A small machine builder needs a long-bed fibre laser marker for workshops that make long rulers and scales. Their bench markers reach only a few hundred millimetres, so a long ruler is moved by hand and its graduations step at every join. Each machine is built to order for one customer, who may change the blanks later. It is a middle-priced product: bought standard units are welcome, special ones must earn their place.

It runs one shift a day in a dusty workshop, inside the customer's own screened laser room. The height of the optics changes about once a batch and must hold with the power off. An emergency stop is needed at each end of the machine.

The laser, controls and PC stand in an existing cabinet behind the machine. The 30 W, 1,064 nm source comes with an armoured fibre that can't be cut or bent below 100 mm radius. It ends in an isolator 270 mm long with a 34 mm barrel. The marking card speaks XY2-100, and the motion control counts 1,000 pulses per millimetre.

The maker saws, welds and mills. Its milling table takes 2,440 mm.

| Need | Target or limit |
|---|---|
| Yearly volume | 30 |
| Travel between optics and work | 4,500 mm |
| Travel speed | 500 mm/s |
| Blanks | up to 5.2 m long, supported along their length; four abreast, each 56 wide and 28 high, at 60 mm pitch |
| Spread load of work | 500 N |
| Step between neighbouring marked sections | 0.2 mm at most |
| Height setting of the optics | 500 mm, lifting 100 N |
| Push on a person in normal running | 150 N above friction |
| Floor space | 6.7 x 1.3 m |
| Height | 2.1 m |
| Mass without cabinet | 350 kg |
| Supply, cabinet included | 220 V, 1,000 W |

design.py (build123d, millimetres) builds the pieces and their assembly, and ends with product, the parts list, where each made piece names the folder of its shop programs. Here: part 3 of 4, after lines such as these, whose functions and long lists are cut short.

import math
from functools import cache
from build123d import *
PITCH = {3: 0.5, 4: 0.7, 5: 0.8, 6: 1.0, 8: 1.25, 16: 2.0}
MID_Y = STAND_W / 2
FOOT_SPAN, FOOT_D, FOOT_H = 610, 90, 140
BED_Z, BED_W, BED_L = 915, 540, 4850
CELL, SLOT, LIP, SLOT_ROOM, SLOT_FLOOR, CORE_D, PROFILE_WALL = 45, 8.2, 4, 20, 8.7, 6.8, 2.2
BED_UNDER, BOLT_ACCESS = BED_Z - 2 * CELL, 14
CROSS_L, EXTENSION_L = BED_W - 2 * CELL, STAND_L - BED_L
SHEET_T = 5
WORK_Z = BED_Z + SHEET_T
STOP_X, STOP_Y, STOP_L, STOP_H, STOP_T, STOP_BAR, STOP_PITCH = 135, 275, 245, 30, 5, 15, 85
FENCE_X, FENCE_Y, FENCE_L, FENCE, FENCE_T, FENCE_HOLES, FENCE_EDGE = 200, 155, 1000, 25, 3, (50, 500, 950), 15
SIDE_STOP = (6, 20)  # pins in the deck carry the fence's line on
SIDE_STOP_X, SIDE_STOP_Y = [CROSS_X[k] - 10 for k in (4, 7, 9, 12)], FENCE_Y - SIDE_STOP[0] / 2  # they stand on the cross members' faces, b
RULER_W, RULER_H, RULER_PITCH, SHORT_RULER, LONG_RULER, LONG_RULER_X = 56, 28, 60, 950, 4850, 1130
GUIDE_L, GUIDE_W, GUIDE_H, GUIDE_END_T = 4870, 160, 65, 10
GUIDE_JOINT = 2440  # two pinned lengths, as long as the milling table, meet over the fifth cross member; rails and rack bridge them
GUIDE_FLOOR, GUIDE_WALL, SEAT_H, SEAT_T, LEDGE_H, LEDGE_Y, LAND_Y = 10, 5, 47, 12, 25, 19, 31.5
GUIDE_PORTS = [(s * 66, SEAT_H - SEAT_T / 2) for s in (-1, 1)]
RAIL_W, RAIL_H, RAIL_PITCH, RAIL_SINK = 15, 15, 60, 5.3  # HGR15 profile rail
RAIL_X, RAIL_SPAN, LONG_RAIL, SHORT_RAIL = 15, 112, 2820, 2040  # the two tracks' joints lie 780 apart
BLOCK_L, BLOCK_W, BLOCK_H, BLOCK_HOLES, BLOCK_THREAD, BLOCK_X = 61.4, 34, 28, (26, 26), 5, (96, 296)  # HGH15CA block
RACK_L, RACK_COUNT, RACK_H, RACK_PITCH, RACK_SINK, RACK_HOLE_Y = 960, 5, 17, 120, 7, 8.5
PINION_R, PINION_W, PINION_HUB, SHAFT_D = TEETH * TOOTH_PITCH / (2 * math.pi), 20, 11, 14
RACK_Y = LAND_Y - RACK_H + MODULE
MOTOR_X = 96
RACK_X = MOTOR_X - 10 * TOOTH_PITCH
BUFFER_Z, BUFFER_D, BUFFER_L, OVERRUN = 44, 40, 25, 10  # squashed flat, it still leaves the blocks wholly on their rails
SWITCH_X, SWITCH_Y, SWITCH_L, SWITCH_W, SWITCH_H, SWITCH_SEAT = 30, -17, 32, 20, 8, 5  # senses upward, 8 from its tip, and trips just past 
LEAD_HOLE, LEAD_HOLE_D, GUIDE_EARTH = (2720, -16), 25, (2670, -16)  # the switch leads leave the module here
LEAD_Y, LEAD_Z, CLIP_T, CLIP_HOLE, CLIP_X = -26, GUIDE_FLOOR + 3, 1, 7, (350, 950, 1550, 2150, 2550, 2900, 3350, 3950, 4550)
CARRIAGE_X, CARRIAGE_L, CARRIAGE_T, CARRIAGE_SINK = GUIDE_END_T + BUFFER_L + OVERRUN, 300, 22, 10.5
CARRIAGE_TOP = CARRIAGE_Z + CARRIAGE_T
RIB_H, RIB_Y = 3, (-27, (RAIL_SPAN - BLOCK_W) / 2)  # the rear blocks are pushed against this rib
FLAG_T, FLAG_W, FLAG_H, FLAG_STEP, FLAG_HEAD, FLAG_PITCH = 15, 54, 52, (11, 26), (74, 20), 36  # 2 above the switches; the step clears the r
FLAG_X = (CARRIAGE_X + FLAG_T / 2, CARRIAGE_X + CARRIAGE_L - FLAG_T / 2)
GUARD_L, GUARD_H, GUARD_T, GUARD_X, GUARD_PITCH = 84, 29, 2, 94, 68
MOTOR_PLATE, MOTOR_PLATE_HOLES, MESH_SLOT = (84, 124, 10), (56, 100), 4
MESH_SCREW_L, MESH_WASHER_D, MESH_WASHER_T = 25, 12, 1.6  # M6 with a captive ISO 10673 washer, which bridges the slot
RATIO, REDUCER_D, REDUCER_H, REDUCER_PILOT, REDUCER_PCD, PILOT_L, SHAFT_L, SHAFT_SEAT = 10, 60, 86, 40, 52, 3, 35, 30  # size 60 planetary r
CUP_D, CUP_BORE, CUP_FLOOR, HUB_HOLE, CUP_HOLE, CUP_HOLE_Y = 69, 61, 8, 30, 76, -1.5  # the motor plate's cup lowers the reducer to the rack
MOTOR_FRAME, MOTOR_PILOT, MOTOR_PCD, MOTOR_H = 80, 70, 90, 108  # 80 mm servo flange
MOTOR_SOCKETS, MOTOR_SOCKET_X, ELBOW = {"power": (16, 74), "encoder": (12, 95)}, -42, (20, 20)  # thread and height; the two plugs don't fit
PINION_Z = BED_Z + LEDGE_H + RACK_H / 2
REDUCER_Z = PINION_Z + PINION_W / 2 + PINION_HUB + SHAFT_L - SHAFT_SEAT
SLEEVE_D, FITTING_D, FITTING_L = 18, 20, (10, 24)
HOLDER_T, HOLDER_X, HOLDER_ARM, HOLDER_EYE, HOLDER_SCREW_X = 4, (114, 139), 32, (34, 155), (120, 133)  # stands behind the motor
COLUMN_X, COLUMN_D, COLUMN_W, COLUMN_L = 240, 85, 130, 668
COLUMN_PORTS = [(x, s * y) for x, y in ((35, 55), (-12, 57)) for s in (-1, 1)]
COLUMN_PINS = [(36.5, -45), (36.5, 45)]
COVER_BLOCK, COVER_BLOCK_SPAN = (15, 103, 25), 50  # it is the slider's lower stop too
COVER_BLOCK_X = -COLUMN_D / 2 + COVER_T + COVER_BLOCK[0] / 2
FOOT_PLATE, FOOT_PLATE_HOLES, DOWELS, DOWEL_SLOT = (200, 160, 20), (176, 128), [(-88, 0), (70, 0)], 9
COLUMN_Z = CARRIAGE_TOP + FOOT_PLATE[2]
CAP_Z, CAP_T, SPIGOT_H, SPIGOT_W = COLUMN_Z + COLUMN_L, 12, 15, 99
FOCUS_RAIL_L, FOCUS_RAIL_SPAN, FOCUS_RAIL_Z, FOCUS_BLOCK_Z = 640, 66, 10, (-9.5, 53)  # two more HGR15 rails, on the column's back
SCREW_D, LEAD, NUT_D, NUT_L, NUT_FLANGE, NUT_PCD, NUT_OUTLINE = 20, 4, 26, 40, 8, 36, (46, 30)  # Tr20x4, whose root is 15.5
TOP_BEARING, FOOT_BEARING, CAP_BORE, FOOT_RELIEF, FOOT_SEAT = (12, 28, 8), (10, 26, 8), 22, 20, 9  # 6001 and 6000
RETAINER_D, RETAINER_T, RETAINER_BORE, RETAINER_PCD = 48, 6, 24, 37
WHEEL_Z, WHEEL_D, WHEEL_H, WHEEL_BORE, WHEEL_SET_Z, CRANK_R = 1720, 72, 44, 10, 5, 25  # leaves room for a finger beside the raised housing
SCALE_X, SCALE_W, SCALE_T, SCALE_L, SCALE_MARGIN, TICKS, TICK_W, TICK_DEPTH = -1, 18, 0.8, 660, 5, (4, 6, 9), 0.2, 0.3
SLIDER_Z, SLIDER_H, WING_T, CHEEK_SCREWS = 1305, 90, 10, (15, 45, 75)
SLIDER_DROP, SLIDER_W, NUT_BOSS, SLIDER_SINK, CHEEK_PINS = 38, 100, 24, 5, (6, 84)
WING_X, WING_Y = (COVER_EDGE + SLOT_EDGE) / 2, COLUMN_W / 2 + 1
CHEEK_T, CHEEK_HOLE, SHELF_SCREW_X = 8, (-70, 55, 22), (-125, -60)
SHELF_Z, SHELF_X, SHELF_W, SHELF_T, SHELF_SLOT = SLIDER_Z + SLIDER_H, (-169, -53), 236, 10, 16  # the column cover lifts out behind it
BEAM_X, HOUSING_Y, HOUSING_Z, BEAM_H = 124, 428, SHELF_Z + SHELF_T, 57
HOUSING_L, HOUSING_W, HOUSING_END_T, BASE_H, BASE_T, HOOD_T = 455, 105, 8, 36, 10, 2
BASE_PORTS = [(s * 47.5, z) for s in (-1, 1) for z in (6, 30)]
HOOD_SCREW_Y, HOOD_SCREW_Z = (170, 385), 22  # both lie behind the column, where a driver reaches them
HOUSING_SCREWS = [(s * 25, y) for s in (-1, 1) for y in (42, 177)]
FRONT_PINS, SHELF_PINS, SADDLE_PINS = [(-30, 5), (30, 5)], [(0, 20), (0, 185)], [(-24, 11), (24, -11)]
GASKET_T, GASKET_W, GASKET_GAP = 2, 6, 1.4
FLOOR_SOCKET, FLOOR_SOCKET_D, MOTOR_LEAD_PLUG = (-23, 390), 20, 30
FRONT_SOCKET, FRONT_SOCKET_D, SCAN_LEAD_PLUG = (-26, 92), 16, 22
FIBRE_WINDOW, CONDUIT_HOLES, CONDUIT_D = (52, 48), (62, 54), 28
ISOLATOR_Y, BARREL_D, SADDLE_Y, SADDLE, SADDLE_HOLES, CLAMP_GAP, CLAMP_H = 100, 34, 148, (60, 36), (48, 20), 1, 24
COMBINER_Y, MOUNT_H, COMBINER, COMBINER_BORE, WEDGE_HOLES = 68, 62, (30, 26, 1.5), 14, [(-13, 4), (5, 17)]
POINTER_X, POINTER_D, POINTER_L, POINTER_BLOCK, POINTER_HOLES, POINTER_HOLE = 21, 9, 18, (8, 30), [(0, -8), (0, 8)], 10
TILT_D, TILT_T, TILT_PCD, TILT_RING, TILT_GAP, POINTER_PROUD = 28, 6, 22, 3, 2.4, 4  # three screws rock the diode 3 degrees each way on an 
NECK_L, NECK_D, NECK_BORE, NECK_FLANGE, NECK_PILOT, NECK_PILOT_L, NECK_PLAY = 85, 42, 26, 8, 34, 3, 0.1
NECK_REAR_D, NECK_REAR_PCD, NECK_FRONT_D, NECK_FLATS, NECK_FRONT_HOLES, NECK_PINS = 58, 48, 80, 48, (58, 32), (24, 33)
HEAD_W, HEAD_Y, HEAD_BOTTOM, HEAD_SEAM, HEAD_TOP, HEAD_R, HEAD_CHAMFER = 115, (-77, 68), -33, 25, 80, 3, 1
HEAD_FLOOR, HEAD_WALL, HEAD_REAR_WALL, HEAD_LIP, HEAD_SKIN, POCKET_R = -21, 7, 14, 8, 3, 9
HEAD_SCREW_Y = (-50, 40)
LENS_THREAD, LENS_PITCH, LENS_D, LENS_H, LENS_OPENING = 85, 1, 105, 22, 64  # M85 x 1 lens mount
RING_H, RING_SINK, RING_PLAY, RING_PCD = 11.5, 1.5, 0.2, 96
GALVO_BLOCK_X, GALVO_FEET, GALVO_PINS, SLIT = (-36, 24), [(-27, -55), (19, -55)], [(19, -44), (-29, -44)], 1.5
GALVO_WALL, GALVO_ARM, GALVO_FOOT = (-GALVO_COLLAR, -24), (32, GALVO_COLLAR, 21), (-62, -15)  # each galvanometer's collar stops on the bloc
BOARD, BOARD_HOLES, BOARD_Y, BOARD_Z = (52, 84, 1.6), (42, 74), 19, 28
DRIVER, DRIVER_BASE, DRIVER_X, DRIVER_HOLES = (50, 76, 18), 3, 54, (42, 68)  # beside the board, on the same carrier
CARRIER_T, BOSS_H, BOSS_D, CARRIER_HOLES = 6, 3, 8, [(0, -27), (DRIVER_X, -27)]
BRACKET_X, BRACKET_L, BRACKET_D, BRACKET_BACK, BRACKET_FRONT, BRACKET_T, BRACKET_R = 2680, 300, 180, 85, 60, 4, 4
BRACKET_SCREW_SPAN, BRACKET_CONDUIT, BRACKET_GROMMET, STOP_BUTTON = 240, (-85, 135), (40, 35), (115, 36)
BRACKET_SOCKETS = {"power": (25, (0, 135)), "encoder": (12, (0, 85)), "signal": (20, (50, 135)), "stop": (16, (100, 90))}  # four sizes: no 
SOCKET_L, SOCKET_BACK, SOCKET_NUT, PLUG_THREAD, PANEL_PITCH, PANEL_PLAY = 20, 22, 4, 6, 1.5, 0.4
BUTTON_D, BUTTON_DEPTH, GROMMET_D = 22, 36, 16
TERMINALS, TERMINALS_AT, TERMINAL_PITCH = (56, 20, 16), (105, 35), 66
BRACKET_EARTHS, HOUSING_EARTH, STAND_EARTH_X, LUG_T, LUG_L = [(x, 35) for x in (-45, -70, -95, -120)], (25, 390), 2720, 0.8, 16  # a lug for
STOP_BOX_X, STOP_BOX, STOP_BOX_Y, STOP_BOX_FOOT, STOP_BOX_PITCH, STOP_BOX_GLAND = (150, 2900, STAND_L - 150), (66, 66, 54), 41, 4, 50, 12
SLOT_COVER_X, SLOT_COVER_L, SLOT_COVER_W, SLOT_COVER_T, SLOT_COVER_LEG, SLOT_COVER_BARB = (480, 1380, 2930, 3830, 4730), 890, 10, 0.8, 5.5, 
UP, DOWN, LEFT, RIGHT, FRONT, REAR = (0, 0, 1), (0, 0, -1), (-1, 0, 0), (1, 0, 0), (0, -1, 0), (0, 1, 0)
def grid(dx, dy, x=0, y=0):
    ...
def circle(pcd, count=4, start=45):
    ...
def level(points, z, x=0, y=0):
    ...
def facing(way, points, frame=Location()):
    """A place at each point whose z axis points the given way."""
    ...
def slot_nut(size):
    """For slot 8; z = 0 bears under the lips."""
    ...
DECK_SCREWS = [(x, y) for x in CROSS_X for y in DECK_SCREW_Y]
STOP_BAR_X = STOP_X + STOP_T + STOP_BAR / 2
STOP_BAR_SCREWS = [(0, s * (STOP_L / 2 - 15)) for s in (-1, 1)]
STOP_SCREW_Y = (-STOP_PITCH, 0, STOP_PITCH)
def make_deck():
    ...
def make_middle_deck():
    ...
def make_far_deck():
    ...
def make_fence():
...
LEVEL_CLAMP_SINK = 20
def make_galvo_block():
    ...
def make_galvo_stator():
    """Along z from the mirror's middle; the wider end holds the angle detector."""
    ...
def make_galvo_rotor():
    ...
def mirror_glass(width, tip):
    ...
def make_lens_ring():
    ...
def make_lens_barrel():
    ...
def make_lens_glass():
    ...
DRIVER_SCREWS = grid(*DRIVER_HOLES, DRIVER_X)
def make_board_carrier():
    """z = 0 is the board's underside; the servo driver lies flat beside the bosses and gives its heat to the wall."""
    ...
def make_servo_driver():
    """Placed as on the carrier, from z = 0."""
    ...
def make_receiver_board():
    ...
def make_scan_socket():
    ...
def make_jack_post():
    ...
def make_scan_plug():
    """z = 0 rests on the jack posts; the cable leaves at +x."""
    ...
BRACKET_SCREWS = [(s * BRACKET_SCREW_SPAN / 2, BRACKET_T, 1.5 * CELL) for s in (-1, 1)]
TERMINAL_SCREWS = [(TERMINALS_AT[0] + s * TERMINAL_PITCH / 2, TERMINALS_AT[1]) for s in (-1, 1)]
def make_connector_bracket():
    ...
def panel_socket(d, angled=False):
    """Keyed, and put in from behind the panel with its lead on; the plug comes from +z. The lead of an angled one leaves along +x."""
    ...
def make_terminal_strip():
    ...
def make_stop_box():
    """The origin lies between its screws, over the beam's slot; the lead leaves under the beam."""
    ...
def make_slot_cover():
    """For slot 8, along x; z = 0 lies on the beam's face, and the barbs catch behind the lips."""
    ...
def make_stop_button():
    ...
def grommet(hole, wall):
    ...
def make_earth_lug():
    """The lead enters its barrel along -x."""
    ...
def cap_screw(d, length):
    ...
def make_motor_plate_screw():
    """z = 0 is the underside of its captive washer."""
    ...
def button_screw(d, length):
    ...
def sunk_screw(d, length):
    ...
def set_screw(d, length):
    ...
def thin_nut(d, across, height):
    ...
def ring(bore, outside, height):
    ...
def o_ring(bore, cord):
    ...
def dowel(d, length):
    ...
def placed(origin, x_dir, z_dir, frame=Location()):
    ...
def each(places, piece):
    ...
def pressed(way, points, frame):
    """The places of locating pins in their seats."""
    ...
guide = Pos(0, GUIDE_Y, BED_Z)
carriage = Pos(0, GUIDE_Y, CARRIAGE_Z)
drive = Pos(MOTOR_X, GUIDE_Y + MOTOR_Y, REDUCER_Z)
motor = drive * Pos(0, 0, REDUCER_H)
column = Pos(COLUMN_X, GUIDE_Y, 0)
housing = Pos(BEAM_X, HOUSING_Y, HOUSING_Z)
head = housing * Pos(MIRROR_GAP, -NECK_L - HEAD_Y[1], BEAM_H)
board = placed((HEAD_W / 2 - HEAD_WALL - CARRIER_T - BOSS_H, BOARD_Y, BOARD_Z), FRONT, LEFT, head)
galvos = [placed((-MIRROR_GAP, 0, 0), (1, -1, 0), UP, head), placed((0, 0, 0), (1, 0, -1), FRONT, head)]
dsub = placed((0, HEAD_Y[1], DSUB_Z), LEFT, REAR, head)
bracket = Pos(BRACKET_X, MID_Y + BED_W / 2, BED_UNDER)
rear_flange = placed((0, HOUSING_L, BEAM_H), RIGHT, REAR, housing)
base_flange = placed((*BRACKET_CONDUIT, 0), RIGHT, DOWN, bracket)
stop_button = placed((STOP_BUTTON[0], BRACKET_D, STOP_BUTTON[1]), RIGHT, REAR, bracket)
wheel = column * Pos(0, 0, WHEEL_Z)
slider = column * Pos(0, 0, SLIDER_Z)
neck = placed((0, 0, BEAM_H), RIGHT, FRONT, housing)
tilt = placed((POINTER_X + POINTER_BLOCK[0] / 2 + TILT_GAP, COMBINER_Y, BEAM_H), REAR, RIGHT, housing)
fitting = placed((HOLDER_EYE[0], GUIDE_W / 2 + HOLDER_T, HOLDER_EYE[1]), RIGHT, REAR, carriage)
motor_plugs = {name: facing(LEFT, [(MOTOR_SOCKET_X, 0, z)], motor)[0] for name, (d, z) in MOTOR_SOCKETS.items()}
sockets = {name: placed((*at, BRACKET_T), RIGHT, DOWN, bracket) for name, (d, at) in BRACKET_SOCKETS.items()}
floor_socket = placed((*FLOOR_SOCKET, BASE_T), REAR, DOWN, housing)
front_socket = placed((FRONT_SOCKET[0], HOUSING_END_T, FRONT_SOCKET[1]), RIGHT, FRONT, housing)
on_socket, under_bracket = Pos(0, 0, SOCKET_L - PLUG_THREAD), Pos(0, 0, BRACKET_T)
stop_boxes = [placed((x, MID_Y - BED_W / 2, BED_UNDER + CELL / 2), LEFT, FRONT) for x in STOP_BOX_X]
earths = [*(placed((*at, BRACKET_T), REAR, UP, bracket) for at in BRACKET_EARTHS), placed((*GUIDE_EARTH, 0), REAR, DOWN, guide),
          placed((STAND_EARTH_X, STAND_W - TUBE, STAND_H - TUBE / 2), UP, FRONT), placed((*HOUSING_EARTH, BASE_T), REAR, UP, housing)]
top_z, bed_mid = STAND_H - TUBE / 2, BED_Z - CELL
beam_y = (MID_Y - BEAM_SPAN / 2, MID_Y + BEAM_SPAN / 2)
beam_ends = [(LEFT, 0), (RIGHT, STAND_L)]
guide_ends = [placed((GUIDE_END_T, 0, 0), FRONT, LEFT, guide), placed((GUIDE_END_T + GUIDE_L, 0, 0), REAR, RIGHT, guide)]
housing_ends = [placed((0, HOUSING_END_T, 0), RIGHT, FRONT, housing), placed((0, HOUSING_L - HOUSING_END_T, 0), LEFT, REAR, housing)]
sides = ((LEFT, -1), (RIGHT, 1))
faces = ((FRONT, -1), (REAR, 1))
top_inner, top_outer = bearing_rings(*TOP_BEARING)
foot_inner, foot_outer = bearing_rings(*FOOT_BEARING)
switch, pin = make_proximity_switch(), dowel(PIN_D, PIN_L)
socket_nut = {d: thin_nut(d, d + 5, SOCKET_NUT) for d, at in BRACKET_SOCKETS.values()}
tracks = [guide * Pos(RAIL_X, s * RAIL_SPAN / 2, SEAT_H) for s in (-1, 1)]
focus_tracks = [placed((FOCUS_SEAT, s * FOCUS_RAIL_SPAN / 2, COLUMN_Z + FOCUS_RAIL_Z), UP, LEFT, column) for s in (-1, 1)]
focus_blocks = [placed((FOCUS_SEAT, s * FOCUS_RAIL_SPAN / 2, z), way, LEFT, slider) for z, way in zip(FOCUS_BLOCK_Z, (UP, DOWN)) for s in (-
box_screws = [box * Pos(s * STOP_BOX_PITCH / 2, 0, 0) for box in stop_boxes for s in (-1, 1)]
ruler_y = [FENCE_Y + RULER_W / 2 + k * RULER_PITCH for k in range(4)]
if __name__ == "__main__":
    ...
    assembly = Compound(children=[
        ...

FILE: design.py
        *each([p for way, x in beam_ends for p in facing(way, [(x + way[0] * SHEET_T, y, bed_mid + k * CELL / 2) for y in beam_y for k in (-1, 1)])], button_screw(8, 16)),  # Beam cap screw
        Pos(0, 0, BED_Z) * make_deck(),  # Deck-1
        Pos(0, 0, BED_Z) * make_middle_deck(),  # Middle deck-1
        Pos(0, 0, BED_Z) * make_far_deck(),  # Far deck-1
        *each([Pos(x, SIDE_STOP_Y, BED_Z) for x in SIDE_STOP_X], dowel(*SIDE_STOP)),  # Side stop
        *each(facing(UP, level(DECK_SCREWS, WORK_Z)), sunk_screw(5, 16)),  # Deck screw
        *each([placed((x, y, BED_Z - LIP), REAR, UP) for x, y in DECK_SCREWS] + [at * Pos(0, 0, -LIP) for at in box_screws], slot_nut(5)),  # Slot nut M5
        placed((FENCE_X + FENCE_L, FENCE_Y, WORK_Z), LEFT, UP) * make_fence(),  # Fence-1
        *each(facing(UP, [(FENCE_X + x, FENCE_Y - FENCE_EDGE, WORK_Z + FENCE_T) for x in FENCE_HOLES]), button_screw(5, 8)),  # Fence screw
        Pos(STOP_BAR_X, STOP_Y, WORK_Z) * make_stop_bar(),  # Stop bar-1
        *each(facing(UP, level(STOP_BAR_SCREWS, WORK_Z + STOP_BAR, STOP_BAR_X, STOP_Y)), cap_screw(5, 20)),  # Stop bar screw
        placed((STOP_X + STOP_T, STOP_Y, WORK_Z), FRONT, LEFT) * make_end_stop(),  # End stop-1
        *each(facing(LEFT, [(STOP_X, STOP_Y + y, WORK_Z + STOP_BAR / 2) for y in STOP_SCREW_Y]), button_screw(5, 12)),  # End stop screw
        *each([Pos(STOP_BAR_X + STOP_BAR / 2, y, WORK_Z) for y in ruler_y], ruler(SHORT_RULER)),  # Short ruler
        *each([Pos(LONG_RULER_X, y + RULER_W / 2, WORK_Z) for y in ruler_y[2:]], ruler(LONG_RULER)),  # Long ruler

        guide * make_guide_beam(),  # Guide beam-1
        guide * make_far_guide_beam(),  # Far guide beam-1
        *each(pressed(RIGHT, guide_ports(GUIDE_JOINT), guide), pin),  # Guide pin
        *each(facing(UP, level(GUIDE_SCREWS, GUIDE_FLOOR), guide), button_screw(6, 20)),  # Guide screw
        *each([placed((x, y, -LIP), REAR, UP, guide) for x, y in GUIDE_SCREWS], slot_nut(6)),  # Slot nut M6
        *each([tracks[0] * Pos(SHORT_RAIL, 0, 0), tracks[1]], profile_rail(LONG_RAIL)),  # Profile rail
        *each([tracks[0], tracks[1] * Pos(LONG_RAIL, 0, 0)], profile_rail(SHORT_RAIL)),  # Short profile rail
        *each(facing(UP, level(RAIL_SCREWS, SEAT_H + RAIL_H - RAIL_SINK), guide), cap_screw(4, 20)),  # Rail screw
        *each([guide * Pos(RACK_X + k * RACK_L, RACK_Y, LEDGE_H) for k in range(RACK_COUNT)], make_rack()),  # Rack
        *each(facing(UP, level(RACK_SCREWS, LEDGE_H + RACK_H - RACK_SINK), guide), cap_screw(5, 20)),  # Rack screw
        *each(guide_ends, make_guide_end_plate()),  # Guide end plate
        *each([p for end in guide_ends for p in facing(UP, level(GUIDE_PORTS, GUIDE_END_T), end)], sunk_screw(6, 20)),  # Guide end screw
        *each([p for end in guide_ends for p in facing(DOWN, [(0, BUFFER_Z, 0)], end)], make_buffer()),  # Buffer
        guide * Pos(SWITCH_X, SWITCH_Y, GUIDE_FLOOR) * switch,  # Home switch-1
        placed((GUIDE_FAR - SWITCH_X, SWITCH_Y, GUIDE_FLOOR), LEFT, UP, guide) * switch,  # Limit switch-1
        *each(facing(UP, level(SWITCH_SCREWS, GUIDE_FLOOR + SWITCH_SEAT), guide), cap_screw(3, 12)),  # Switch screw
        *each([guide * Pos(x, LEAD_Y, GUIDE_FLOOR) for x in CLIP_X], make_cable_clip()),  # Cable clip
        *each(facing(UP, level(CLIP_SCREWS, GUIDE_FLOOR + CLIP_T), guide), button_screw(3, 6)),  # Clip screw
        guide * Pos(*LEAD_HOLE, 0) * grommet(LEAD_HOLE_D, GUIDE_FLOOR),  # Lead grommet-1

        bracket * make_connector_bracket(),  # Connector bracket-1
        *each(facing(REAR, BRACKET_SCREWS, bracket), button_screw(8, 16)),  # Bracket screw
        *each([base_flange, rear_flange], make_conduit_flange()),  # Conduit flange
        *each(facing(UP, level(grid(*CONDUIT_HOLES), 6), base_flange), cap_screw(4, 10)),  # Base flange screw
        *each(facing(UP, level(grid(*CONDUIT_HOLES), 6), rear_flange), cap_screw(4, 12)),  # Conduit flange screw
        *each(earths, make_earth_lug()),  # Earth lug
        *each([lug * Pos(0, 0, LUG_T) for lug in earths], button_screw(4, 6)),  # Earth screw
        sockets["power"] * panel_socket(BRACKET_SOCKETS["power"][0]),  # Power socket-1
        sockets["encoder"] * panel_socket(BRACKET_SOCKETS["encoder"][0]),  # Encoder socket-1
        sockets["signal"] * panel_socket(BRACKET_SOCKETS["signal"][0]),  # Signal socket-1
        sockets["stop"] * panel_socket(BRACKET_SOCKETS["stop"][0]),  # Stop socket-1
        sockets["power"] * under_bracket * socket_nut[25],  # Socket nut M25-1
        sockets["encoder"] * under_bracket * socket_nut[12],  # Socket nut M12-1
        *each([sockets["signal"] * under_bracket, floor_socket * Pos(0, 0, BASE_T), fitting * Pos(0, 0, -HOLDER_T - SOCKET_NUT)], socket_nut[20]),  # Socket nut M20
        *each([sockets["stop"] * under_bracket, front_socket * Pos(0, 0, HOUSING_END_T)], socket_nut[16]),  # Socket nut M16
        bracket * Pos(*TERMINALS_AT, BRACKET_T) * make_terminal_strip(),  # Terminal strip-1
        *each(facing(UP, level(TERMINAL_SCREWS, BRACKET_T + 4), bracket), button_screw(4, 8)),  # Terminal screw
        *each(stop_boxes, make_stop_box()),  # Stop box
        *each([at * Pos(0, 0, STOP_BOX_FOOT) for at in box_screws], button_screw(5, 16)),  # Stop box screw
        *each(facing(REAR, [(x, MID_Y + BED_W / 2, BED_UNDER + CELL / 2) for x in SLOT_COVER_X]), make_slot_cover()),  # Slot cover
        *each([stop_button, *(box * Pos(0, STOP_BOX_Y, STOP_BOX[2]) for box in stop_boxes)], make_stop_button()),  # Emergency stop button
        stop_button * Pos(0, 0, -BRACKET_T - 6) * thin_nut(BUTTON_D, 27, 6),  # Button nut-1
        bracket * Pos(*BRACKET_GROMMET, 0) * grommet(GROMMET_D, BRACKET_T),  # Grommet-1

        *each([placed((x, s * RAIL_SPAN / 2, SEAT_H), way, UP, guide) for x, way in zip(BLOCK_X, (RIGHT, LEFT)) for s in (-1, 1)] + focus_blocks, make_rail_block()),  # Rail block
        carriage * make_carriage_plate(),  # Carriage plate-1
        *each(facing(UP, level(BLOCK_SCREWS, CARRIAGE_T - CARRIAGE_SINK), carriage), cap_screw(4, 16)),  # Block screw

        *each(facing(RIGHT, [(x - FLAG_T / 2, 0, -RIB_H) for x in FLAG_X], carriage), make_stop_flag()),  # Stop flag
        *each(facing(UP, level(FLAG_SCREWS, CARRIAGE_T - CARRIAGE_SINK), carriage), cap_screw(6, 25)),  # Flag screw
        placed((GUARD_X, -GUIDE_W / 2, CARRIAGE_T), RIGHT, FRONT, carriage) * make_guard_plate(),  # Guard plate-1
        *each(facing(FRONT, [(x, y - GUARD_T, z) for x, y, z in GUARD_SCREWS], carriage), button_screw(4, 8)),  # Guard screw
        placed((0, GUIDE_W / 2 + HOLDER_T, 0), RIGHT, FRONT, carriage) * make_lead_holder(),  # Lead holder-1
        *each(facing(REAR, [(x, y + HOLDER_T, z) for x, y, z in HOLDER_SCREWS], carriage), button_screw(4, 12)),  # Lead holder screw
        fitting * make_sleeve_fitting(),  # Sleeve fitting-1
        drive * make_motor_plate(),  # Motor plate-1
        *each(facing(UP, level(grid(*MOTOR_PLATE_HOLES), CARRIAGE_T + MOTOR_PLATE[2], MOTOR_X), carriage), make_motor_plate_screw()),  # Motor plate screw
        drive * make_reducer_housing(),  # Reducer housing-1
        drive * make_reducer_output(),  # Reducer output-1
        drive * make_reducer_sun(),  # Reducer sun-1
        *each(facing(DOWN, level(circle(REDUCER_PCD), -CUP_FLOOR), drive), sunk_screw(5, 16)),  # Reducer screw
        *each([drive * Pos(SHAFT_D / 2 - 3, 0, z) for z in (KEY_Z, REDUCER_H + MOTOR_KEY_Z)], make_shaft_key()),  # Shaft key
        placed((0, SHAFT_D / 2 + 4, SUN_SET_Z), RIGHT, REAR, drive) * set_screw(5, 4),  # Sun set screw-1
        drive * Pos(0, 0, PINION_Z - REDUCER_Z) * make_pinion(),  # Pinion-1
        drive * Pos(0, 0, SHAFT_END - 5) * ring(5.3, 20, 4),  # Pinion washer-1
        placed((0, 0, SHAFT_END - 5), RIGHT, DOWN, drive) * cap_screw(5, 16),  # Pinion screw-1
        motor * make_motor_stator(),  # Motor stator-1
        motor * make_motor_rotor(),  # Motor rotor-1
        *each(facing(UP, level(circle(MOTOR_PCD), 10), motor), cap_screw(6, 20)),  # Motor screw
        motor_plugs["power"] * motor_plug(MOTOR_SOCKETS["power"][0]),  # Motor power plug-1
        motor_plugs["encoder"] * motor_plug(MOTOR_SOCKETS["encoder"][0]),  # Encoder plug-1

        column * Pos(0, 0, CARRIAGE_TOP) * make_column_foot(),  # Column foot-1
        *each(facing(UP, level(DOWELS, CARRIAGE_TOP - 12), column), dowel(6, 20)),  # Dowel
        *each(facing(UP, level(grid(*FOOT_PLATE_HOLES), COLUMN_Z - 9), column), cap_screw(8, 20)),  # Column foot screw
        column * Pos(0, 0, COLUMN_Z) * make_column_body(),  # Column body-1
        *each(pressed(DOWN, level(COLUMN_PINS, COLUMN_Z), column) + pressed(UP, level(COLUMN_PINS, CAP_Z), column), pin),  # Column pin
        column * Pos(0, 0, COLUMN_Z) * make_column_cover(),  # Column cover-1
        *each(facing(DOWN, level(COLUMN_PORTS, CARRIAGE_TOP + 9), column), cap_screw(6, 25)),  # Column screw
        column * Pos(COVER_BLOCK_X, 0, COLUMN_Z) * make_cover_block(),  # Cover block-1
        *each(facing(DOWN, level(COVER_BLOCK_SCREWS, CARRIAGE_TOP + 8), column), cap_screw(4, 20)),  # Cover block screw
        *each(facing(LEFT, level(COVER_SCREWS, LOCK_Z) + level(COVER_FOOT_SCREWS, COLUMN_Z + COVER_BLOCK[2] / 2), column), sunk_screw(3, 10)),  # Column cover screw
        placed((SCALE_X, SCALE_T - COLUMN_W / 2, COLUMN_Z + (COLUMN_L - SCALE_L) / 2), RIGHT, FRONT, column) * make_scale(),  # Scale-1
        column * Pos(0, 0, CAP_Z) * make_column_cap(),  # Column cap-1
        *each(facing(UP, level(COLUMN_PORTS, CAP_Z + CAP_T - 6.5), column), cap_screw(6, 20)),  # Cap screw
        *each(focus_tracks, profile_rail(FOCUS_RAIL_L)),  # Focus rail
        *each(facing(LEFT, [(x - RAIL_H + RAIL_SINK, y, COLUMN_Z + z) for x, y, z in FOCUS_RAIL_SCREWS], column), cap_screw(4, 20)),  # Focus rail screw
        column * make_lead_screw(),  # Lead screw-1
        column * Pos(0, 0, FOOT_BEARING_Z) * foot_inner,  # Foot bearing inner-1
        column * Pos(0, 0, FOOT_BEARING_Z) * foot_outer,  # Foot bearing outer-1
        column * Pos(0, 0, TOP_BEARING_Z) * top_inner,  # Top bearing inner-1
        column * Pos(0, 0, TOP_BEARING_Z) * top_outer,  # Top bearing outer-1
        column * Pos(0, 0, TOP_BEARING_Z + TOP_BEARING[2]) * thin_nut(12, 18, 6),  # Bearing nut-1
        column * Pos(0, 0, TOP_BEARING_Z + TOP_BEARING[2]) * make_bearing_retainer(),  # Bearing retainer-1
        *each(facing(UP, level(RETAINER_SCREWS, TOP_BEARING_Z + TOP_BEARING[2] + RETAINER_T), column), sunk_screw(3, 12)),  # Retainer screw
        wheel * make_handwheel(),  # Handwheel-1
        placed((WHEEL_BORE / 2 - 1 + 16, 0, WHEEL_SET_Z), REAR, RIGHT, wheel) * set_screw(5, 16),  # Wheel set screw-1
        wheel * Pos(-CRANK_R, 0, WHEEL_H) * make_handle(),  # Handle-1
        wheel * Pos(-CRANK_R, 0, WHEEL_H) * make_shoulder_screw(),  # Handle screw-1
        column * Pos(0, 0, LOCK_Z) * make_lock_collar(),  # Lock collar-1
        placed((LOCK_SEAT / 2 + LOCK_STUD, 0, LOCK_Z), REAR, RIGHT, column) * make_lock_lever(),  # Lock lever-1

        slider * make_slider(),  # Slider-1
        *each(facing(LEFT, [(SLIDER_BACK + SLIDER_SINK, y, z) for y, z in SLIDER_SCREWS], slider), cap_screw(4, 35)),  # Slider screw
        *each([p for way, s in faces for p in pressed(way, [(WING_X, s * WING_Y, z) for z in CHEEK_PINS], slider)], pin),  # Cheek pin
        slider * Pos(0, 0, -SLIDER_DROP) * make_lead_nut(),  # Lead nut-1
        *each(facing(DOWN, level(NUT_SCREWS, -SLIDER_DROP - NUT_FLANGE), slider), cap_screw(5, 16)),  # Lead nut screw
        *each(facing(FRONT, [(0, -WING_Y, SLIDER_Z), (0, WING_Y + CHEEK_T, SLIDER_Z)], column), make_cheek()),  # Cheek
        *each([p for way, s in faces for p in facing(way, [(WING_X, s * (WING_Y + CHEEK_T), SLIDER_Z + z) for z in CHEEK_SCREWS], column)], button_screw(5, 16)),  # Cheek screw
        column * Pos(0, 0, SHELF_Z) * make_shelf(),  # Shelf-1
        *each(facing(UP, level(SHELF_SCREWS, HOUSING_Z), column), sunk_screw(4, 20)),  # Shelf screw
        housing * make_housing_base(),  # Housing base-1
        *each(pressed(UP, level(SADDLE_PINS, BASE_T, 0, SADDLE_Y), housing) + pressed(DOWN, level(SHELF_PINS, 0), housing) + pressed(FRONT, [(x, HOUSING_END_T, z) for x, z in FRONT_PINS], housing), pin),  # Housing pin
        *each(facing(DOWN, level(HOUSING_SCREWS, -SHELF_T), housing), cap_screw(6, 20)),  # Housing screw
        housing * make_housing_cover(),  # Housing cover-1
        *each([p for way, s in sides for p in facing(way, [(s * HOUSING_W / 2, y, HOOD_SCREW_Z) for y in HOOD_SCREW_Y], housing)], sunk_screw(3, 16)),  # Housing cover screw
        housing_ends[0] * make_front_plate(),  # Front plate-1
        housing_ends[1] * make_rear_plate(),  # Rear plate-1
        *each([p for end in housing_ends for p in facing(UP, level(BASE_PORTS, HOUSING_END_T), end)], cap_screw(4, 16)),  # End plate screw
        *each([end * Pos(0, 0, -GASKET_T) for end in housing_ends], make_cover_gasket()),  # Cover gasket
        floor_socket * panel_socket(FLOOR_SOCKET_D, angled=True),  # Motor lead socket-1
        floor_socket * on_socket * lead_plug(FLOOR_SOCKET_D, MOTOR_LEAD_PLUG),  # Motor lead plug-1
        front_socket * panel_socket(FRONT_SOCKET_D),  # Scan lead socket-1
        front_socket * on_socket * lead_plug(FRONT_SOCKET_D, SCAN_LEAD_PLUG),  # Scan lead plug-1
        housing * Pos(0, SADDLE_Y, BASE_T) * make_isolator_saddle(),  # Isolator saddle-1
        housing * Pos(0, SADDLE_Y, BEAM_H) * make_isolator_cap(),  # Isolator cap-1
        *each(facing(UP, level(grid(*SADDLE_HOLES), BEAM_H + CLAMP_H - 7, 0, SADDLE_Y), housing), cap_screw(4, 25)),  # Isolator cap screw
        placed((0, ISOLATOR_Y, BEAM_H), RIGHT, REAR, housing) * make_isolator(),  # Isolator-1
        housing * Pos(0, COMBINER_Y, BASE_T) * make_combiner_mount(),  # Combiner mount-1
        placed((0, COMBINER_Y, BEAM_H), (1, 1, 0), (1, -1, 0), housing) * make_combiner(),  # Beam combiner-1
        housing * Pos(POINTER_X, COMBINER_Y, BASE_T) * make_pointer_mount(),  # Pointer mount-1
        tilt * make_pointer_holder(),  # Pointer holder-1
        tilt * Pos(0, 0, -TILT_GAP / 2) * o_ring(POINTER_D, TILT_RING),  # Pointer O-ring-1
        *each(facing(UP, level(TILT_SCREWS, TILT_T), tilt), cap_screw(3, 16)),  # Pointer tilt screw
        placed((0, 0, TILT_T + POINTER_PROUD), RIGHT, DOWN, tilt) * make_pointer_diode(),  # Red pointer-1
        placed((0, POINTER_D / 2 - 0.02 + 6, TILT_T / 2), RIGHT, REAR, tilt) * set_screw(3, 6),  # Pointer set screw-1
        *each(facing(DOWN, level(INNER_SCREWS, 0), housing), sunk_screw(4, 16)),  # Optics screw
        neck * make_neck(),  # Neck-1
        *each(pressed(DOWN, [(0, NECK_PINS[0], 0)], neck) + pressed(UP, [(NECK_PINS[1], 0, NECK_L)], neck), pin),  # Neck pin
        *each(facing(DOWN, level(circle(NECK_REAR_PCD), 0, 0, BEAM_H), housing_ends[0]) + facing(REAR, [(x, y + NECK_FLANGE, z) for x, y, z in NECK_SCREWS], head), cap_screw(4, 16)),  # Neck screw

        head * make_head_body(),  # Head body-1
        head * make_head_cover(),  # Head cover-1
        *each([p for way, s in sides for p in facing(way, [(s * HEAD_W / 2, y, HEAD_SCREW_Z) for y in HEAD_SCREW_Y], head)], sunk_screw(3, 6)),  # Head cover screw
        *each(pressed(UP, level(GALVO_PINS, HEAD_FLOOR), head), pin),  # Galvo pin
        head * make_galvo_block(),  # Galvo block-1
        *each(facing(UP, level(GALVO_FEET, GALVO_FOOT[1]), head), cap_screw(4, 12)),  # Galvo block screw
        facing(LEFT, [UPRIGHT_CLAMP], head)[0] * cap_screw(4, 30),  # Upright clamp screw-1
        head * Pos(*LEVEL_CLAMP) * Pos(0, 0, -LEVEL_CLAMP_SINK) * cap_screw(4, 40),  # Level clamp screw-1
        *each(galvos, make_galvo_stator()),  # Galvo stator
        *each(galvos, make_galvo_rotor()),  # Galvo rotor
        galvos[0] * mirror_glass(17, 8),  # First mirror-1
        galvos[1] * mirror_glass(16, 13),  # Second mirror-1
        head * Pos(0, 0, HEAD_BOTTOM + RING_SINK - RING_H) * make_lens_ring(),  # Lens ring-1
        *each(facing(DOWN, level(circle(RING_PCD), HEAD_BOTTOM + RING_SINK - RING_H + 4), head), cap_screw(3, 12)),  # Lens ring screw
        head * Pos(0, 0, HEAD_BOTTOM + RING_SINK - RING_H) * make_lens_barrel(),  # Lens barrel-1
        head * Pos(0, 0, HEAD_BOTTOM + RING_SINK - RING_H) * make_lens_glass(),  # Lens glass-1
        board * make_board_carrier(),  # Board carrier-1
        *each(facing(RIGHT, CARRIER_SCREWS, head), sunk_screw(4, 12)),  # Carrier screw
        board * Pos(0, 0, -BOSS_H) * make_servo_driver(),  # Servo driver-1
        board * make_receiver_board(),  # Receiver board-1
        *each(facing(UP, level(grid(*BOARD_HOLES), BOARD[2]) + level(DRIVER_SCREWS, DRIVER_BASE - BOSS_H), board), cap_screw(3, 8)),  # Board screw
        dsub * make_scan_socket(),  # Scan socket-1
        *each(facing(UP, [(x, 0, 1) for x, y, z in DSUB_SCREWS], dsub), make_jack_post()),  # Jack post
        dsub * Pos(0, 0, 7) * make_scan_plug(),  # Scan plug-1
        *each(facing(UP, [(x, 0, 15) for x, y, z in DSUB_SCREWS], dsub), cap_screw(3, 12)),  # Scan plug screw
    ])

    # ------------------------------------------------------------ product

    AL, PROFILE, STEEL = "aluminium 6061-T6", "aluminium 6063-T6", "mild steel S235"
    SILVER, PAINT, BLACK = "aluminium", "#394044 paint", "#1d1e21 plastic"

    def made(material, finish, *names):
        return {name: {"folder": name.lower().replace(" ", "_"), "material": material, "finish": finish} for name in names}

    def bought(what, finish=None, material=None, grams=None, *threads, **more):
        words = {"bought": what, "finish": finish, "material": material, "grams": grams, "threads": list(threads), **more}
        return {word: value for word, value in words.items() if value}

    def thread(male, d, z0, z1, at=(0, 0), pitch=None):
        return {"male": male, "d": d, "pitch": pitch or PITCH[d], "from": [*at, z0], "to": [*at, z1]}

    MOTOR = "AC servo motor 400 W 220 V, 1.27 N m, 3000 rpm, 80 mm flange, with 2500-line encoder"
    REDUCER = "planetary reducer size 60, 10:1, 40 N m, low backlash, for an 80 mm motor flange"
    RACK_SET = "helical rack and pinion, module 1.5, 20 teeth, hardened and ground"
    SCREW_SET = "lead screw Tr20x4, rolled, machined ends, with bronze flange nut"
    GALVO = "galvanometer motor 24 V, 6 ohm, 0.018 N m/A, 1.1 A rated, 3.3 A peak, 10 mm aperture, with mirror and optical angle encoder"
    LENS = "f-theta lens 1064 nm, f 420, field 300 x 300, M85x1"
    FOOT = "levelling foot M16, base 90, with rubber pad"
    SWITCH = "flat inductive proximity switch 32 x 20 x 8, range 5 mm, 24 V, normally closed"
    PINNED = {"Guide pin": "Guide beam-1", "Column pin": "Column body-1", "Cheek pin": "Slider-1", "Housing pin": "Housing base-1", "Neck pin": "Neck-1", "Galvo pin": "Head body-1"}

    pieces = {
        **made(STEEL, PAINT, "Top rail", "End tube", "Cross tube", "Leg", "Lower rail", "Lower cross tube", "Brace", "Floor pad", "Foot seat", "Connector bracket"),
        **made(PROFILE, SILVER, "Bed beam", "Extension beam", "Cross member", "Fence", "Guide beam", "Far guide beam", "Column body", "Column cover", "Housing base"),
        **made(PROFILE, "#434a68 paint", "Housing cover"),
        **made(AL, SILVER, "Levelling plate", "Beam cap", "Deck", "Middle deck", "Far deck", "Guide end plate", "Carriage plate", "Column foot", "Column cap", "Cover block", "Bearing retainer", "Slider", "Cheek",
               "Front plate", "Rear plate", "Isolator saddle", "Isolator cap", "Neck", "Head body", "Head cover", "Galvo block", "Board carrier"),
        **made(AL, "#26282b anodised aluminium", "Stop bar", "End stop", "Motor plate", "Combiner mount", "Pointer mount", "Pointer holder", "Lens ring", "Handwheel"),
        **made(AL, "#7b524b anodised aluminium", "Shelf"),
        **made(STEEL, "zinc steel", "Stop flag"),
        **made(STEEL, "#1c1e21 paint", "Lead holder"),
        **made("brass C360", "brass", "Lock collar"),
        **made("foam", "black foam", "Cover gasket"),
        **made("stainless steel 304", "stainless steel", "Guard plate", "Scale"),
        **made("acetal (POM)", BLACK, "Handle"),
        **made("FR4", "green", "Receiver board"),
        "Levelling foot": bought(FOOT, "zinc steel", "steel", 480, thread(True, 16, 42, FOOT_H)),
        "Foot rubber": bought(FOOT, "#8a4650 rubber", "rubber", 40),
        **{f"Slot nut M{d}": bought(f"T-slot nut M{d}, slot 8", "zinc steel", "steel", 14, thread(False, d, 1.5, -6)) for d in (5, 6, 8)},
        "Short ruler": bought("ruler blank, black anodised profile", "#2b2e33 paint", "aluminium", 480, prop=True),
        "Long ruler": bought("ruler blank 4.85 m, black anodised profile", "#1b1c1f paint", "aluminium", 2450, prop=True),
        **{name: bought(f"profile rail HGR15, size 15, {length} long{ends}", "steel", "bearing steel 100Cr6", round(1.45 * length, -1)) for name, length, ends in (
            ("Profile rail", LONG_RAIL, ", ground for a butt joint"), ("Short profile rail", SHORT_RAIL, ", ground for a butt joint"), ("Focus rail", FOCUS_RAIL_L, ""))},
        "Rail block": bought("ball carriage block HGH15CA, size 15, lightly preloaded", "steel", "bearing steel 100Cr6", 180,
                             *(thread(False, 4, BLOCK_H, BLOCK_H - BLOCK_THREAD, p) for p in grid(*BLOCK_HOLES))),
        "Rack": bought(RACK_SET, "steel", "steel C45", 1920),
        "Pinion": bought(RACK_SET, "steel", "case-hardening steel 16MnCr5", 120),
        "Shaft key": bought("parallel key DIN 6885 A 5x5x20", "steel", "steel C45", 4),
        "Pinion washer": bought("shaft end washer 5.3 x 20 x 4", "blackened steel", "steel", 9),
        "Motor plate screw": bought(f"socket cap screw M6x{MESH_SCREW_L} with captive washer, ISO 10644, 8.8", "blackened steel", "steel", 8.5, thread(True, 6, 0, MESH_WASHER_T - MESH_SCREW_L)),
        "Buffer": bought("cellular polyurethane buffer 40 x 25 with M8 stud, 40 J", "black rubber", "rubber", 28, thread(True, 8, 0, -9)),
        "Home switch": bought(SWITCH, "#2f62b0 plastic", "ABS", 25),
        "Limit switch": bought(SWITCH, "#2f62b0 plastic", "ABS", 25),
        "Reducer housing": bought(REDUCER, "#1c1e21 paint", "aluminium", 800, *(thread(False, 5, 0, 10, p) for p in circle(REDUCER_PCD)),
                                  *(thread(False, 6, REDUCER_H, REDUCER_H - 13, p) for p in circle(MOTOR_PCD))),
        "Reducer output": bought(REDUCER, "steel", "alloy steel 42CrMo4", 210, thread(False, 5, SHAFT_END, SHAFT_END + 12)),
        "Reducer sun": bought(REDUCER, "steel", "alloy steel 42CrMo4", 70, {"male": False, "d": 5, "pitch": PITCH[5], "from": [0, 12, SUN_SET_Z], "to": [0, SHAFT_D / 2, SUN_SET_Z]}),
        "Motor stator": bought(MOTOR, "#1c1e21 paint", "aluminium", 1650,
                               *({"male": True, "d": d, "pitch": 1, "from": [MOTOR_SOCKET_X, 0, z], "to": [MOTOR_SOCKET_X - 8, 0, z]} for d, z in MOTOR_SOCKETS.values())),
        "Motor rotor": bought(MOTOR, "steel", "steel", 450),
        "Motor power plug": bought("keyed angled plug M16x1, 3 poles and earth, 630 V 10 A", "#55585c plastic", "PA6", 25, thread(False, 16, 0, 8, pitch=1)),
        "Encoder plug": bought("keyed angled plug M12x1, 12 poles, screened", "#55585c plastic", "PA6", 15, thread(False, 12, 0, 8, pitch=1)),
        "Sleeve fitting": bought("split conduit fitting M20x1.5 for an 18 mm sleeve, with strain relief", BLACK, "PA6", 10, thread(True, FITTING_D, 0, -FITTING_L[0], pitch=PANEL_PITCH)),
        "Lead screw": bought(SCREW_SET, "steel", "steel C45", 1390, thread(True, 12, TOP_BEARING_Z + TOP_BEARING[2], WHEEL_Z, pitch=1)),
        "Lead nut": bought(SCREW_SET, "bronze", "phosphor bronze", 150),
        "Foot bearing inner": bought("BEARING 6000"), "Foot bearing outer": bought("BEARING 6000"),
        "Top bearing inner": bought("BEARING 6001"), "Top bearing outer": bought("BEARING 6001"),
        "Handle screw": bought("shoulder screw ISO 7379 8x50 M6", "blackened steel", "steel", 27, thread(True, 6, 0, -11)),
        "Lock lever": bought("adjustable clamp lever M6x40 with brass tip", BLACK, "zinc", 40, thread(True, 6, 0, -LOCK_STUD)),
        "Isolator": bought("fibre output isolator with collimator, 1064 nm, 30 W pulsed beam", "#2a2b2e paint", "aluminium", 750),
        "Beam combiner": bought("beam combiner glass 1064/650 nm", "clear", "glass", 3),
        "Red pointer": bought("red laser diode module 650 nm 5 V 5 mW, with keyed two-pin socket", "brass", "brass", 6),
        "Galvo stator": bought(GALVO, "aluminium", "steel", 105), "Galvo rotor": bought(GALVO, "steel", "steel", 12),
        "First mirror": bought(GALVO, "chrome", "glass", 1), "Second mirror": bought(GALVO, "chrome", "glass", 1.4),
        "Lens barrel": bought(LENS, "#26282b anodised aluminium", "aluminium", 160, thread(True, LENS_THREAD, 0, 9, pitch=LENS_PITCH)),
        "Lens glass": bought(LENS, "clear", "glass", 340),
        "Servo driver": bought("two-axis analogue galvanometer servo driver 24 V, 3.3 A peak an axis, +/-5 V command, tuned with its galvanometers", "#2a2b2e paint", "aluminium", 70),
        "Scan socket": bought("D-sub 25 socket for ribbon cable", "#2f62b0 plastic", "PBT-GF30", 12),
        "Jack post": bought("D-sub jack post M3", "nickel", "brass", 1, thread(True, 3, 0, -5), thread(False, 3, 6, 1)),
        "Scan plug": bought("D-sub 25 plug with side-entry hood", BLACK, "ABS", 30),
        "Conduit flange": bought("split conduit flange NW23 with strain relief", BLACK, "PA6", 45),
        **{name: bought(f"keyed panel socket M{d}x1.5 with insulating backshell, {poles}", "nickel", "zinc", 2 * d, thread(True, d, 0, SOCKET_L, pitch=PANEL_PITCH)) for name, d, poles in (
            ("Power socket", BRACKET_SOCKETS["power"][0], "3 poles and earth, 630 V 16 A"), ("Encoder socket", BRACKET_SOCKETS["encoder"][0], "12 poles, 30 V"),
            ("Signal socket", BRACKET_SOCKETS["signal"][0], "19 poles, 60 V 8 A"), ("Stop socket", BRACKET_SOCKETS["stop"][0], "8 poles, 60 V 3 A"),
            ("Motor lead socket", FLOOR_SOCKET_D, "angled, hybrid: 3 poles and earth of 630 V 10 A, 8 screened poles"), ("Scan lead socket", FRONT_SOCKET_D, "14 poles, 60 V 3 A"))},
        "Motor lead plug": bought("keyed hybrid plug M20x1.5, 630 V 10 A, with grip for an 18 mm sleeve", BLACK, "PA6", 30, thread(False, FLOOR_SOCKET_D, 0, PLUG_THREAD, pitch=PANEL_PITCH)),
        "Scan lead plug": bought("keyed plug M16x1.5, 14 poles, with cable grip", BLACK, "PA6", 15, thread(False, FRONT_SOCKET_D, 0, PLUG_THREAD, pitch=PANEL_PITCH)),
        **{f"Socket nut M{d}": bought(f"panel nut M{d}x1.5", "nickel", "brass", round(0.4 * d), thread(False, d, 0, SOCKET_NUT, pitch=PANEL_PITCH)) for d in socket_nut},
        "Terminal strip": bought("plug-in terminal strip, 14 ways, coded, 24 V", "#8b8f94 plastic", "PA6", 25),
        "Stop box": bought("box for one 22 mm stop button, with foot and cable gland", "#e3b91e plastic", "PC", 110, thread(False, BUTTON_D, STOP_BOX[2], STOP_BOX[2] - 14, (0, STOP_BOX_Y), pitch=1)),
        "Emergency stop button": bought("emergency stop button 22 mm, latching, 2 NC, 24 V", "#c0281e plastic", "PA6", 50, thread(True, BUTTON_D, 0, -14, pitch=1)),
        "Button nut": bought("panel nut M22x1", BLACK, "PA6", 2, thread(False, BUTTON_D, 0, 6, pitch=1)),
        "Lead grommet": bought("rubber grommet 25 x 20 for a 10 mm wall", "black rubber", "rubber", 3),
        "Cable clip": bought("P-clip for 4 mm cable", BLACK, "PA6", 0.3),
        "Slot cover": bought(f"snap-in cover strip for slot 8, {SLOT_COVER_L} long", "#b4b7ba plastic", "PP", 14),
        "Earth lug": bought("serrated, self-locking ring terminal M4 for one wire of 1.5 mm2", "tin", "copper", 1.5),
        "Grommet": bought("rubber grommet 16 x 11", "black rubber", "rubber", 1),
        **{name: bought(size) for size, names in {
            "ISO4762 M3x8": ["Board screw"], "ISO4762 M3x12": ["Lens ring screw", "Scan plug screw", "Switch screw"], "ISO4762 M3x16": ["Pointer tilt screw"],
            "ISO4762 M4x10": ["Base flange screw"], "ISO4762 M4x12": ["Conduit flange screw", "Galvo block screw"], "ISO4762 M4x16": ["End plate screw", "Neck screw", "Block screw"],
            "ISO4762 M4x20": ["Cover block screw", "Rail screw", "Focus rail screw"], "ISO4762 M4x25": ["Isolator cap screw"], "ISO4762 M4x30": ["Upright clamp screw"],
            "ISO4762 M4x35": ["Slider screw"], "ISO4762 M4x40": ["Level clamp screw"], "ISO4762 M5x16": ["Pinion screw", "Lead nut screw"], "ISO4762 M5x20": ["Rack screw", "Stop bar screw"],
            "ISO4762 M6x20": ["Motor screw", "Cap screw", "Housing screw"], "ISO4762 M6x25": ["Column screw", "Flag screw"],
            "ISO4762 M8x20": ["Column foot screw"], "ISO4762 M8x25": ["Levelling plate screw"], "ISO4762 M8x50": ["Bed bolt"],
            "ISO7380 M3x6": ["Clip screw"], "ISO7380 M4x6": ["Earth screw"], "ISO7380 M4x8": ["Guard screw", "Terminal screw"], "ISO7380 M4x12": ["Lead holder screw"],
            "ISO7380 M5x8": ["Fence screw"], "ISO7380 M5x12": ["End stop screw"], "ISO7380 M5x16": ["Cheek screw", "Stop box screw"],
            "ISO7380 M6x20": ["Guide screw"], "ISO7380 M8x16": ["Beam cap screw", "Bracket screw"],
            "ISO10642 M3x6": ["Head cover screw"], "ISO10642 M3x10": ["Column cover screw"], "ISO10642 M3x12": ["Retainer screw"], "ISO10642 M3x16": ["Housing cover screw"],
            "ISO10642 M4x12": ["Carrier screw"], "ISO10642 M4x16": ["Optics screw"], "ISO10642 M4x20": ["Shelf screw"],
            "ISO10642 M5x16": ["Deck screw", "Reducer screw"], "ISO10642 M6x20": ["Guide end screw"],
            "ISO4026 M3x6": ["Pointer set screw"], "ISO4026 M5x4": ["Sun set screw"], "ISO4026 M5x16": ["Wheel set screw"],
            "ISO2338 4x12": list(PINNED), "ISO2338 6x20": ["Dowel", "Side stop"], "ORING 9x3": ["Pointer O-ring"],
            "ISO4035 M12x1": ["Bearing nut"], "ISO4035 M16": ["Foot lock nut"]}.items() for name in names},
    }

    # Order of assembly. The bearing nut, all set screws and every screw that clamps metal on the carriage, column and head take medium thread lock.
    listed = []

    def some(name, first, last=None):
        """The first so many copies, or those from first to last."""
        return [f"{name}-{k}" for k in (range(first, last + 1) if last else range(1, first + 1))]

    def put(copies, way=None, travel=30, **more):
        copies = [copies] if isinstance(copies, str) else copies
        listed.extend(copy for copy in copies if copy[0] != "@")
        return {"put": copies, **({"from": way, "travel": travel} if way else {}), **more}

    def group(name, *steps):
        return {"group": name, "steps": list(steps)}

    def of(*names):
        return [copy for copy in listed if copy.rpartition("-")[0] in names]

    order = [
        group("stand",
              put("Top rail-1"), put(some("End tube", 2) + some("Cross tube", 4), REAR, 60), put("Top rail-2", REAR, 60),
              put(some("Foot seat", 4), UP), put(some("Leg", 10), DOWN),
              put(some("Lower cross tube", 4), DOWN, 200), put(some("Lower rail", 2) + some("Brace", 3), FRONT, 60), put(some("Lower rail", 3, 4) + some("Brace", 4, 6), REAR, 60),
              put(some("Floor pad", 10), DOWN)),
        put("@stand"),

        group("bed",
              put("Bed beam-1"), put(some("Slot nut M5", 27, 30), RIGHT, BED_L), put(some("Cross member", 5), REAR), put(some("Cross member", 6, 10), REAR), put(some("Bed bolt", 20), FRONT, 70),
              put(some("Slot nut M5", 20) + some("Slot nut M6", 10), REAR, CROSS_L),
              put("Bed beam-2", REAR), put(some("Slot nut M8", 18) + some("Slot nut M8", 25, 26), RIGHT, BED_L), put(some("Bed bolt", 27, 46), REAR, 70),
              group("extension",
                    put("Extension beam-1"), put(some("Slot nut M5", 31, 32), RIGHT, EXTENSION_L), put(some("Cross member", 11, 13), REAR), put(some("Bed bolt", 21, 26), FRONT, 70),
                    put(some("Slot nut M5", 21, 26) + some("Slot nut M6", 11, 12), REAR, CROSS_L),
                    put("Extension beam-2", REAR), put(some("Bed bolt", 47, 52), REAR, 70), put(some("Slot nut M8", 19, 24), RIGHT, EXTENSION_L)),
              put("@extension", RIGHT),
              put(some("Beam cap", 2), LEFT), put(some("Beam cap screw", 4), LEFT), put(some("Beam cap", 3, 4), RIGHT), put(some("Beam cap screw", 5, 8), RIGHT),
              put(some("Levelling plate", 6), DOWN), put(some("Levelling plate screw", 24), DOWN),
              *(step for k in range(1, 13) for step in (group(f"foot {k}", put([f"Levelling foot-{k}", f"Foot rubber-{k}"]), put(f"Foot lock nut-{k}", UP, 40)), put(f"@foot {k}", DOWN)))),
        put("@bed", UP, 100),
        put(["Deck-1", "Middle deck-1", "Far deck-1"], UP), put(some("Deck screw", len(DECK_SCREWS)) + some("Side stop", 4), UP),
        group("end stop", put("Stop bar-1"), put("End stop-1", LEFT), put(some("End stop screw", 3), LEFT)),
        put(["@end stop"], UP), put("Fence-1", UP), put(some("Stop bar screw", 2) + some("Fence screw", 3), UP),
        put("Guide beam-1", UP), put(some("Guide pin", 2), RIGHT), put("Far guide beam-1", RIGHT), put(some("Guide screw", 12), UP, 80),
        put(some("Profile rail", 2), UP, 50), put(some("Short profile rail", 2), UP, 50), put(some("Rail screw", len(RAIL_SCREWS)), UP, 50),
        *(put(f"Rack-{k}", UP, 60) for k in range(RACK_COUNT, 0, -1)), put(some("Rack screw", len(RACK_SCREWS)), UP, 60),
        put(["Home switch-1", "Limit switch-1"], UP, 70), put(some("Switch screw", 4), UP, 70), put(["Lead grommet-1", *some("Cable clip", len(CLIP_X))], UP, 70), put(some("Clip screw", len(CLIP_X)), UP, 70),
        put(some("Rail block", 3, 4), LEFT, 350), put(some("Rail block", 2), LEFT, 150),
        *(step for k, way in ((1, LEFT), (2, RIGHT)) for step in (
            group(f"guide end {k}", put(f"Guide end plate-{k}"), put(f"Buffer-{k}", [-v for v in way])), put(f"@guide end {k}", way, 50), put(some("Guide end screw", 2 * k - 1, 2 * k), way))),
        put("Connector bracket-1", REAR), put(some("Bracket screw", 2), REAR), put("Grommet-1", UP),
        put("Emergency stop button-1", REAR, 50), put("Button nut-1", FRONT, 40), put("Terminal strip-1", UP), put(some("Terminal screw", 2), UP),
        put(some("Stop box", 3), FRONT), put(some("Stop box screw", 6), FRONT, 60), put(some("Emergency stop button", 2, 4), FRONT, 50), put(some("Slot cover", 5), REAR),
        put(some("Earth lug", 4), UP), put(some("Earth screw", 4), UP), put("Earth lug-5", DOWN), put("Earth screw-5", DOWN), put("Earth lug-6", FRONT), put("Earth screw-6", FRONT),
        group("carriage plate", put("Carriage plate-1"), put(some("Stop flag", 2), DOWN), put(some("Flag screw", 4) + some("Dowel", 2), UP), put("Guard plate-1", FRONT), put(some("Guard screw", 2), FRONT)),
        put("@carriage plate", UP, 70), put(some("Block screw", 16), UP),
        group("drive",
              put(["Reducer housing-1", "Reducer output-1", "Reducer sun-1"]), put("Motor plate-1", DOWN, 110), put(some("Reducer screw", 4), DOWN),
              put("Shaft key-1", RIGHT, 10), put("Pinion-1", DOWN, 40), put("Pinion washer-1", DOWN), put("Pinion screw-1", DOWN),
              group("motor", put(["Motor stator-1", "Motor rotor-1"]), put("Shaft key-2", RIGHT, 10)),
              put("@motor", UP, 40), put(some("Motor screw", 4), UP, 120), put("Sun set screw-1", REAR, 40)),
        put("@drive", path=[[0, -3.5, 0], [0, 0, 100]]), put(some("Motor plate screw", 4), UP),
        group("column",
              group("slider",
                    put("Slider-1"), put(some("Cheek pin", 2), FRONT), put(some("Cheek pin", 3, 4), REAR),
                    put(["Lead screw-1", "Lead nut-1"], DOWN, 520), put(some("Lead nut screw", 2), DOWN)),
              group("column foot", put("Column foot-1"), put("Cover block-1", UP), put(some("Cover block screw", 2), DOWN), put(["Foot bearing inner-1", "Foot bearing outer-1"], UP)),
              put("Column body-1"), put(some("Column pin", 2), DOWN), put(some("Column pin", 3, 4), UP),
              put(some("Focus rail", 2), LEFT, 70), put(some("Focus rail screw", len(FOCUS_RAIL_SCREWS)), LEFT, 70),
              put(some("Rail block", 5, 6), DOWN, 320), put(some("Rail block", 7, 8), UP, 400),
              put("@slider", LEFT, 70), put(some("Slider screw", len(SLIDER_SCREWS)), LEFT, 50),
              put("@column foot", DOWN, 40), put(some("Column screw", 4), DOWN), put("Lock collar-1", UP, 90),
              put("Column cap-1", UP, 90), put(some("Cap screw", 4), UP),
              put(["Top bearing inner-1", "Top bearing outer-1"], UP, 70), put("Bearing nut-1", UP, 60), put("Bearing retainer-1", UP, 60), put(some("Retainer screw", 3), UP),
              put("Column cover-1", LEFT), put(some("Column cover screw", 4), LEFT), put("Scale-1", FRONT), put("Lock lever-1", RIGHT, 50)),
        put("@column", UP), put(some("Column foot screw", 4), UP),
        put("Handwheel-1", UP, 50), put("Wheel set screw-1", RIGHT), put("Handle-1", UP), put("Handle screw-1", UP, 80),
        put("Cheek-1", FRONT), put(some("Cheek screw", 3), FRONT), put("Cheek-2", REAR), put(some("Cheek screw", 4, 6), REAR),
        put("Shelf-1", UP), put(some("Shelf screw", 4), UP),
        group("optics",
              group("scan head",
                    group("galvos",
                          put("Galvo block-1"), put(["Galvo stator-2", "Galvo rotor-2", "Second mirror-1"], FRONT, 70), put("Level clamp screw-1", UP, 50),
                          put(["Galvo stator-1", "Galvo rotor-1", "First mirror-1"], UP, 60), put("Upright clamp screw-1", LEFT, 40)),
                    group("board", put("Board carrier-1"), put(["Receiver board-1", "Servo driver-1"], LEFT), put(some("Board screw", 8), LEFT)),
                    group("neck", put("Neck-1"), put("Neck pin-1", REAR), put("Neck pin-2", FRONT)),
                    group("head cover", put("Head cover-1"), put("Scan socket-1", REAR), put(some("Jack post", 2), REAR)),
                    put("Head body-1"), put(some("Galvo pin", 2), UP, 70), put("@neck", REAR), put(some("Neck screw", 5, 8), REAR),
                    put("@galvos", UP, 80), put(some("Galvo block screw", 2), UP, 70), put("@board", UP, 70), put(some("Carrier screw", 2), RIGHT),
                    put("@head cover", UP, 60), put(some("Head cover screw", 2), LEFT), put(some("Head cover screw", 3, 4), RIGHT),
                    put("Scan plug-1", REAR, 15), put(some("Scan plug screw", 2), REAR),
                    put("Lens ring-1", DOWN), put(some("Lens ring screw", 4), DOWN), put(["Lens barrel-1", "Lens glass-1"], DOWN)),
              put("Housing base-1"), put(some("Housing pin", 2), UP, 40), put(some("Housing pin", 3, 4), DOWN), put(some("Housing pin", 5, 6), FRONT),
              put("Front plate-1", FRONT), put(some("End plate screw", 4), FRONT), put("Cover gasket-1", REAR),
              put("@scan head", FRONT), put(some("Neck screw", 4), REAR),
              group("combiner", put("Combiner mount-1"), put("Beam combiner-1", (1, -1, 0))),
              group("pointer",
                    group("diode", put("Pointer holder-1"), put("Red pointer-1", RIGHT), put("Pointer set screw-1", UP), put("Pointer O-ring-1", LEFT)),
                    put("Pointer mount-1"), put("@diode", RIGHT), put(some("Pointer tilt screw", 3), RIGHT)),
              put("@combiner", UP, 50), put("@pointer", UP, 50), put("Isolator saddle-1", UP, 50), put(some("Optics screw", 6), DOWN),
              put("Rear plate-1", REAR), put(some("End plate screw", 5, 8), REAR), put("Cover gasket-2", FRONT),
              put("Isolator-1", REAR, 380), put("Isolator cap-1", UP), put(some("Isolator cap screw", 4), UP),
              # The harness is made up on the bench; its sockets follow the isolator through the rear plate's window
              put("Scan lead socket-1", REAR, 30), put("Socket nut M16-2", FRONT, 20), put("Scan lead plug-1", FRONT, 15),
              put("Motor lead socket-1", UP, 50), put("Socket nut M20-2", DOWN), put("Earth lug-7", UP, 50), put("Earth screw-7", UP, 50),
              put("Conduit flange-2", REAR), put(some("Conduit flange screw", 4), REAR),
              put("Housing cover-1", UP, 120), put(some("Housing cover screw", 2), LEFT), put(some("Housing cover screw", 3, 4), RIGHT)),
        put("@optics", UP), put(some("Housing screw", 4), DOWN),
        # The harness's other end comes up through the bracket's window; the slit conduit and its split flange close round it and the fibre
        put([f"{name.title()} socket-1" for name in BRACKET_SOCKETS], UP, 50), put([f"Socket nut M{d}-1" for d in socket_nut], DOWN),
        put("Conduit flange-1", DOWN, 40), put(some("Base flange screw", 4), DOWN),
        put("Lead holder-1", REAR), put(some("Lead holder screw", 2), REAR), put(["Motor power plug-1", "Encoder plug-1"], LEFT),
        group("sleeve", put("Sleeve fitting-1"), put("Socket nut M20-3", FRONT)), put("@sleeve", LEFT), put("Motor lead plug-1", DOWN),
        put(some("Short ruler", 4) + some("Long ruler", 2), UP),
    ]
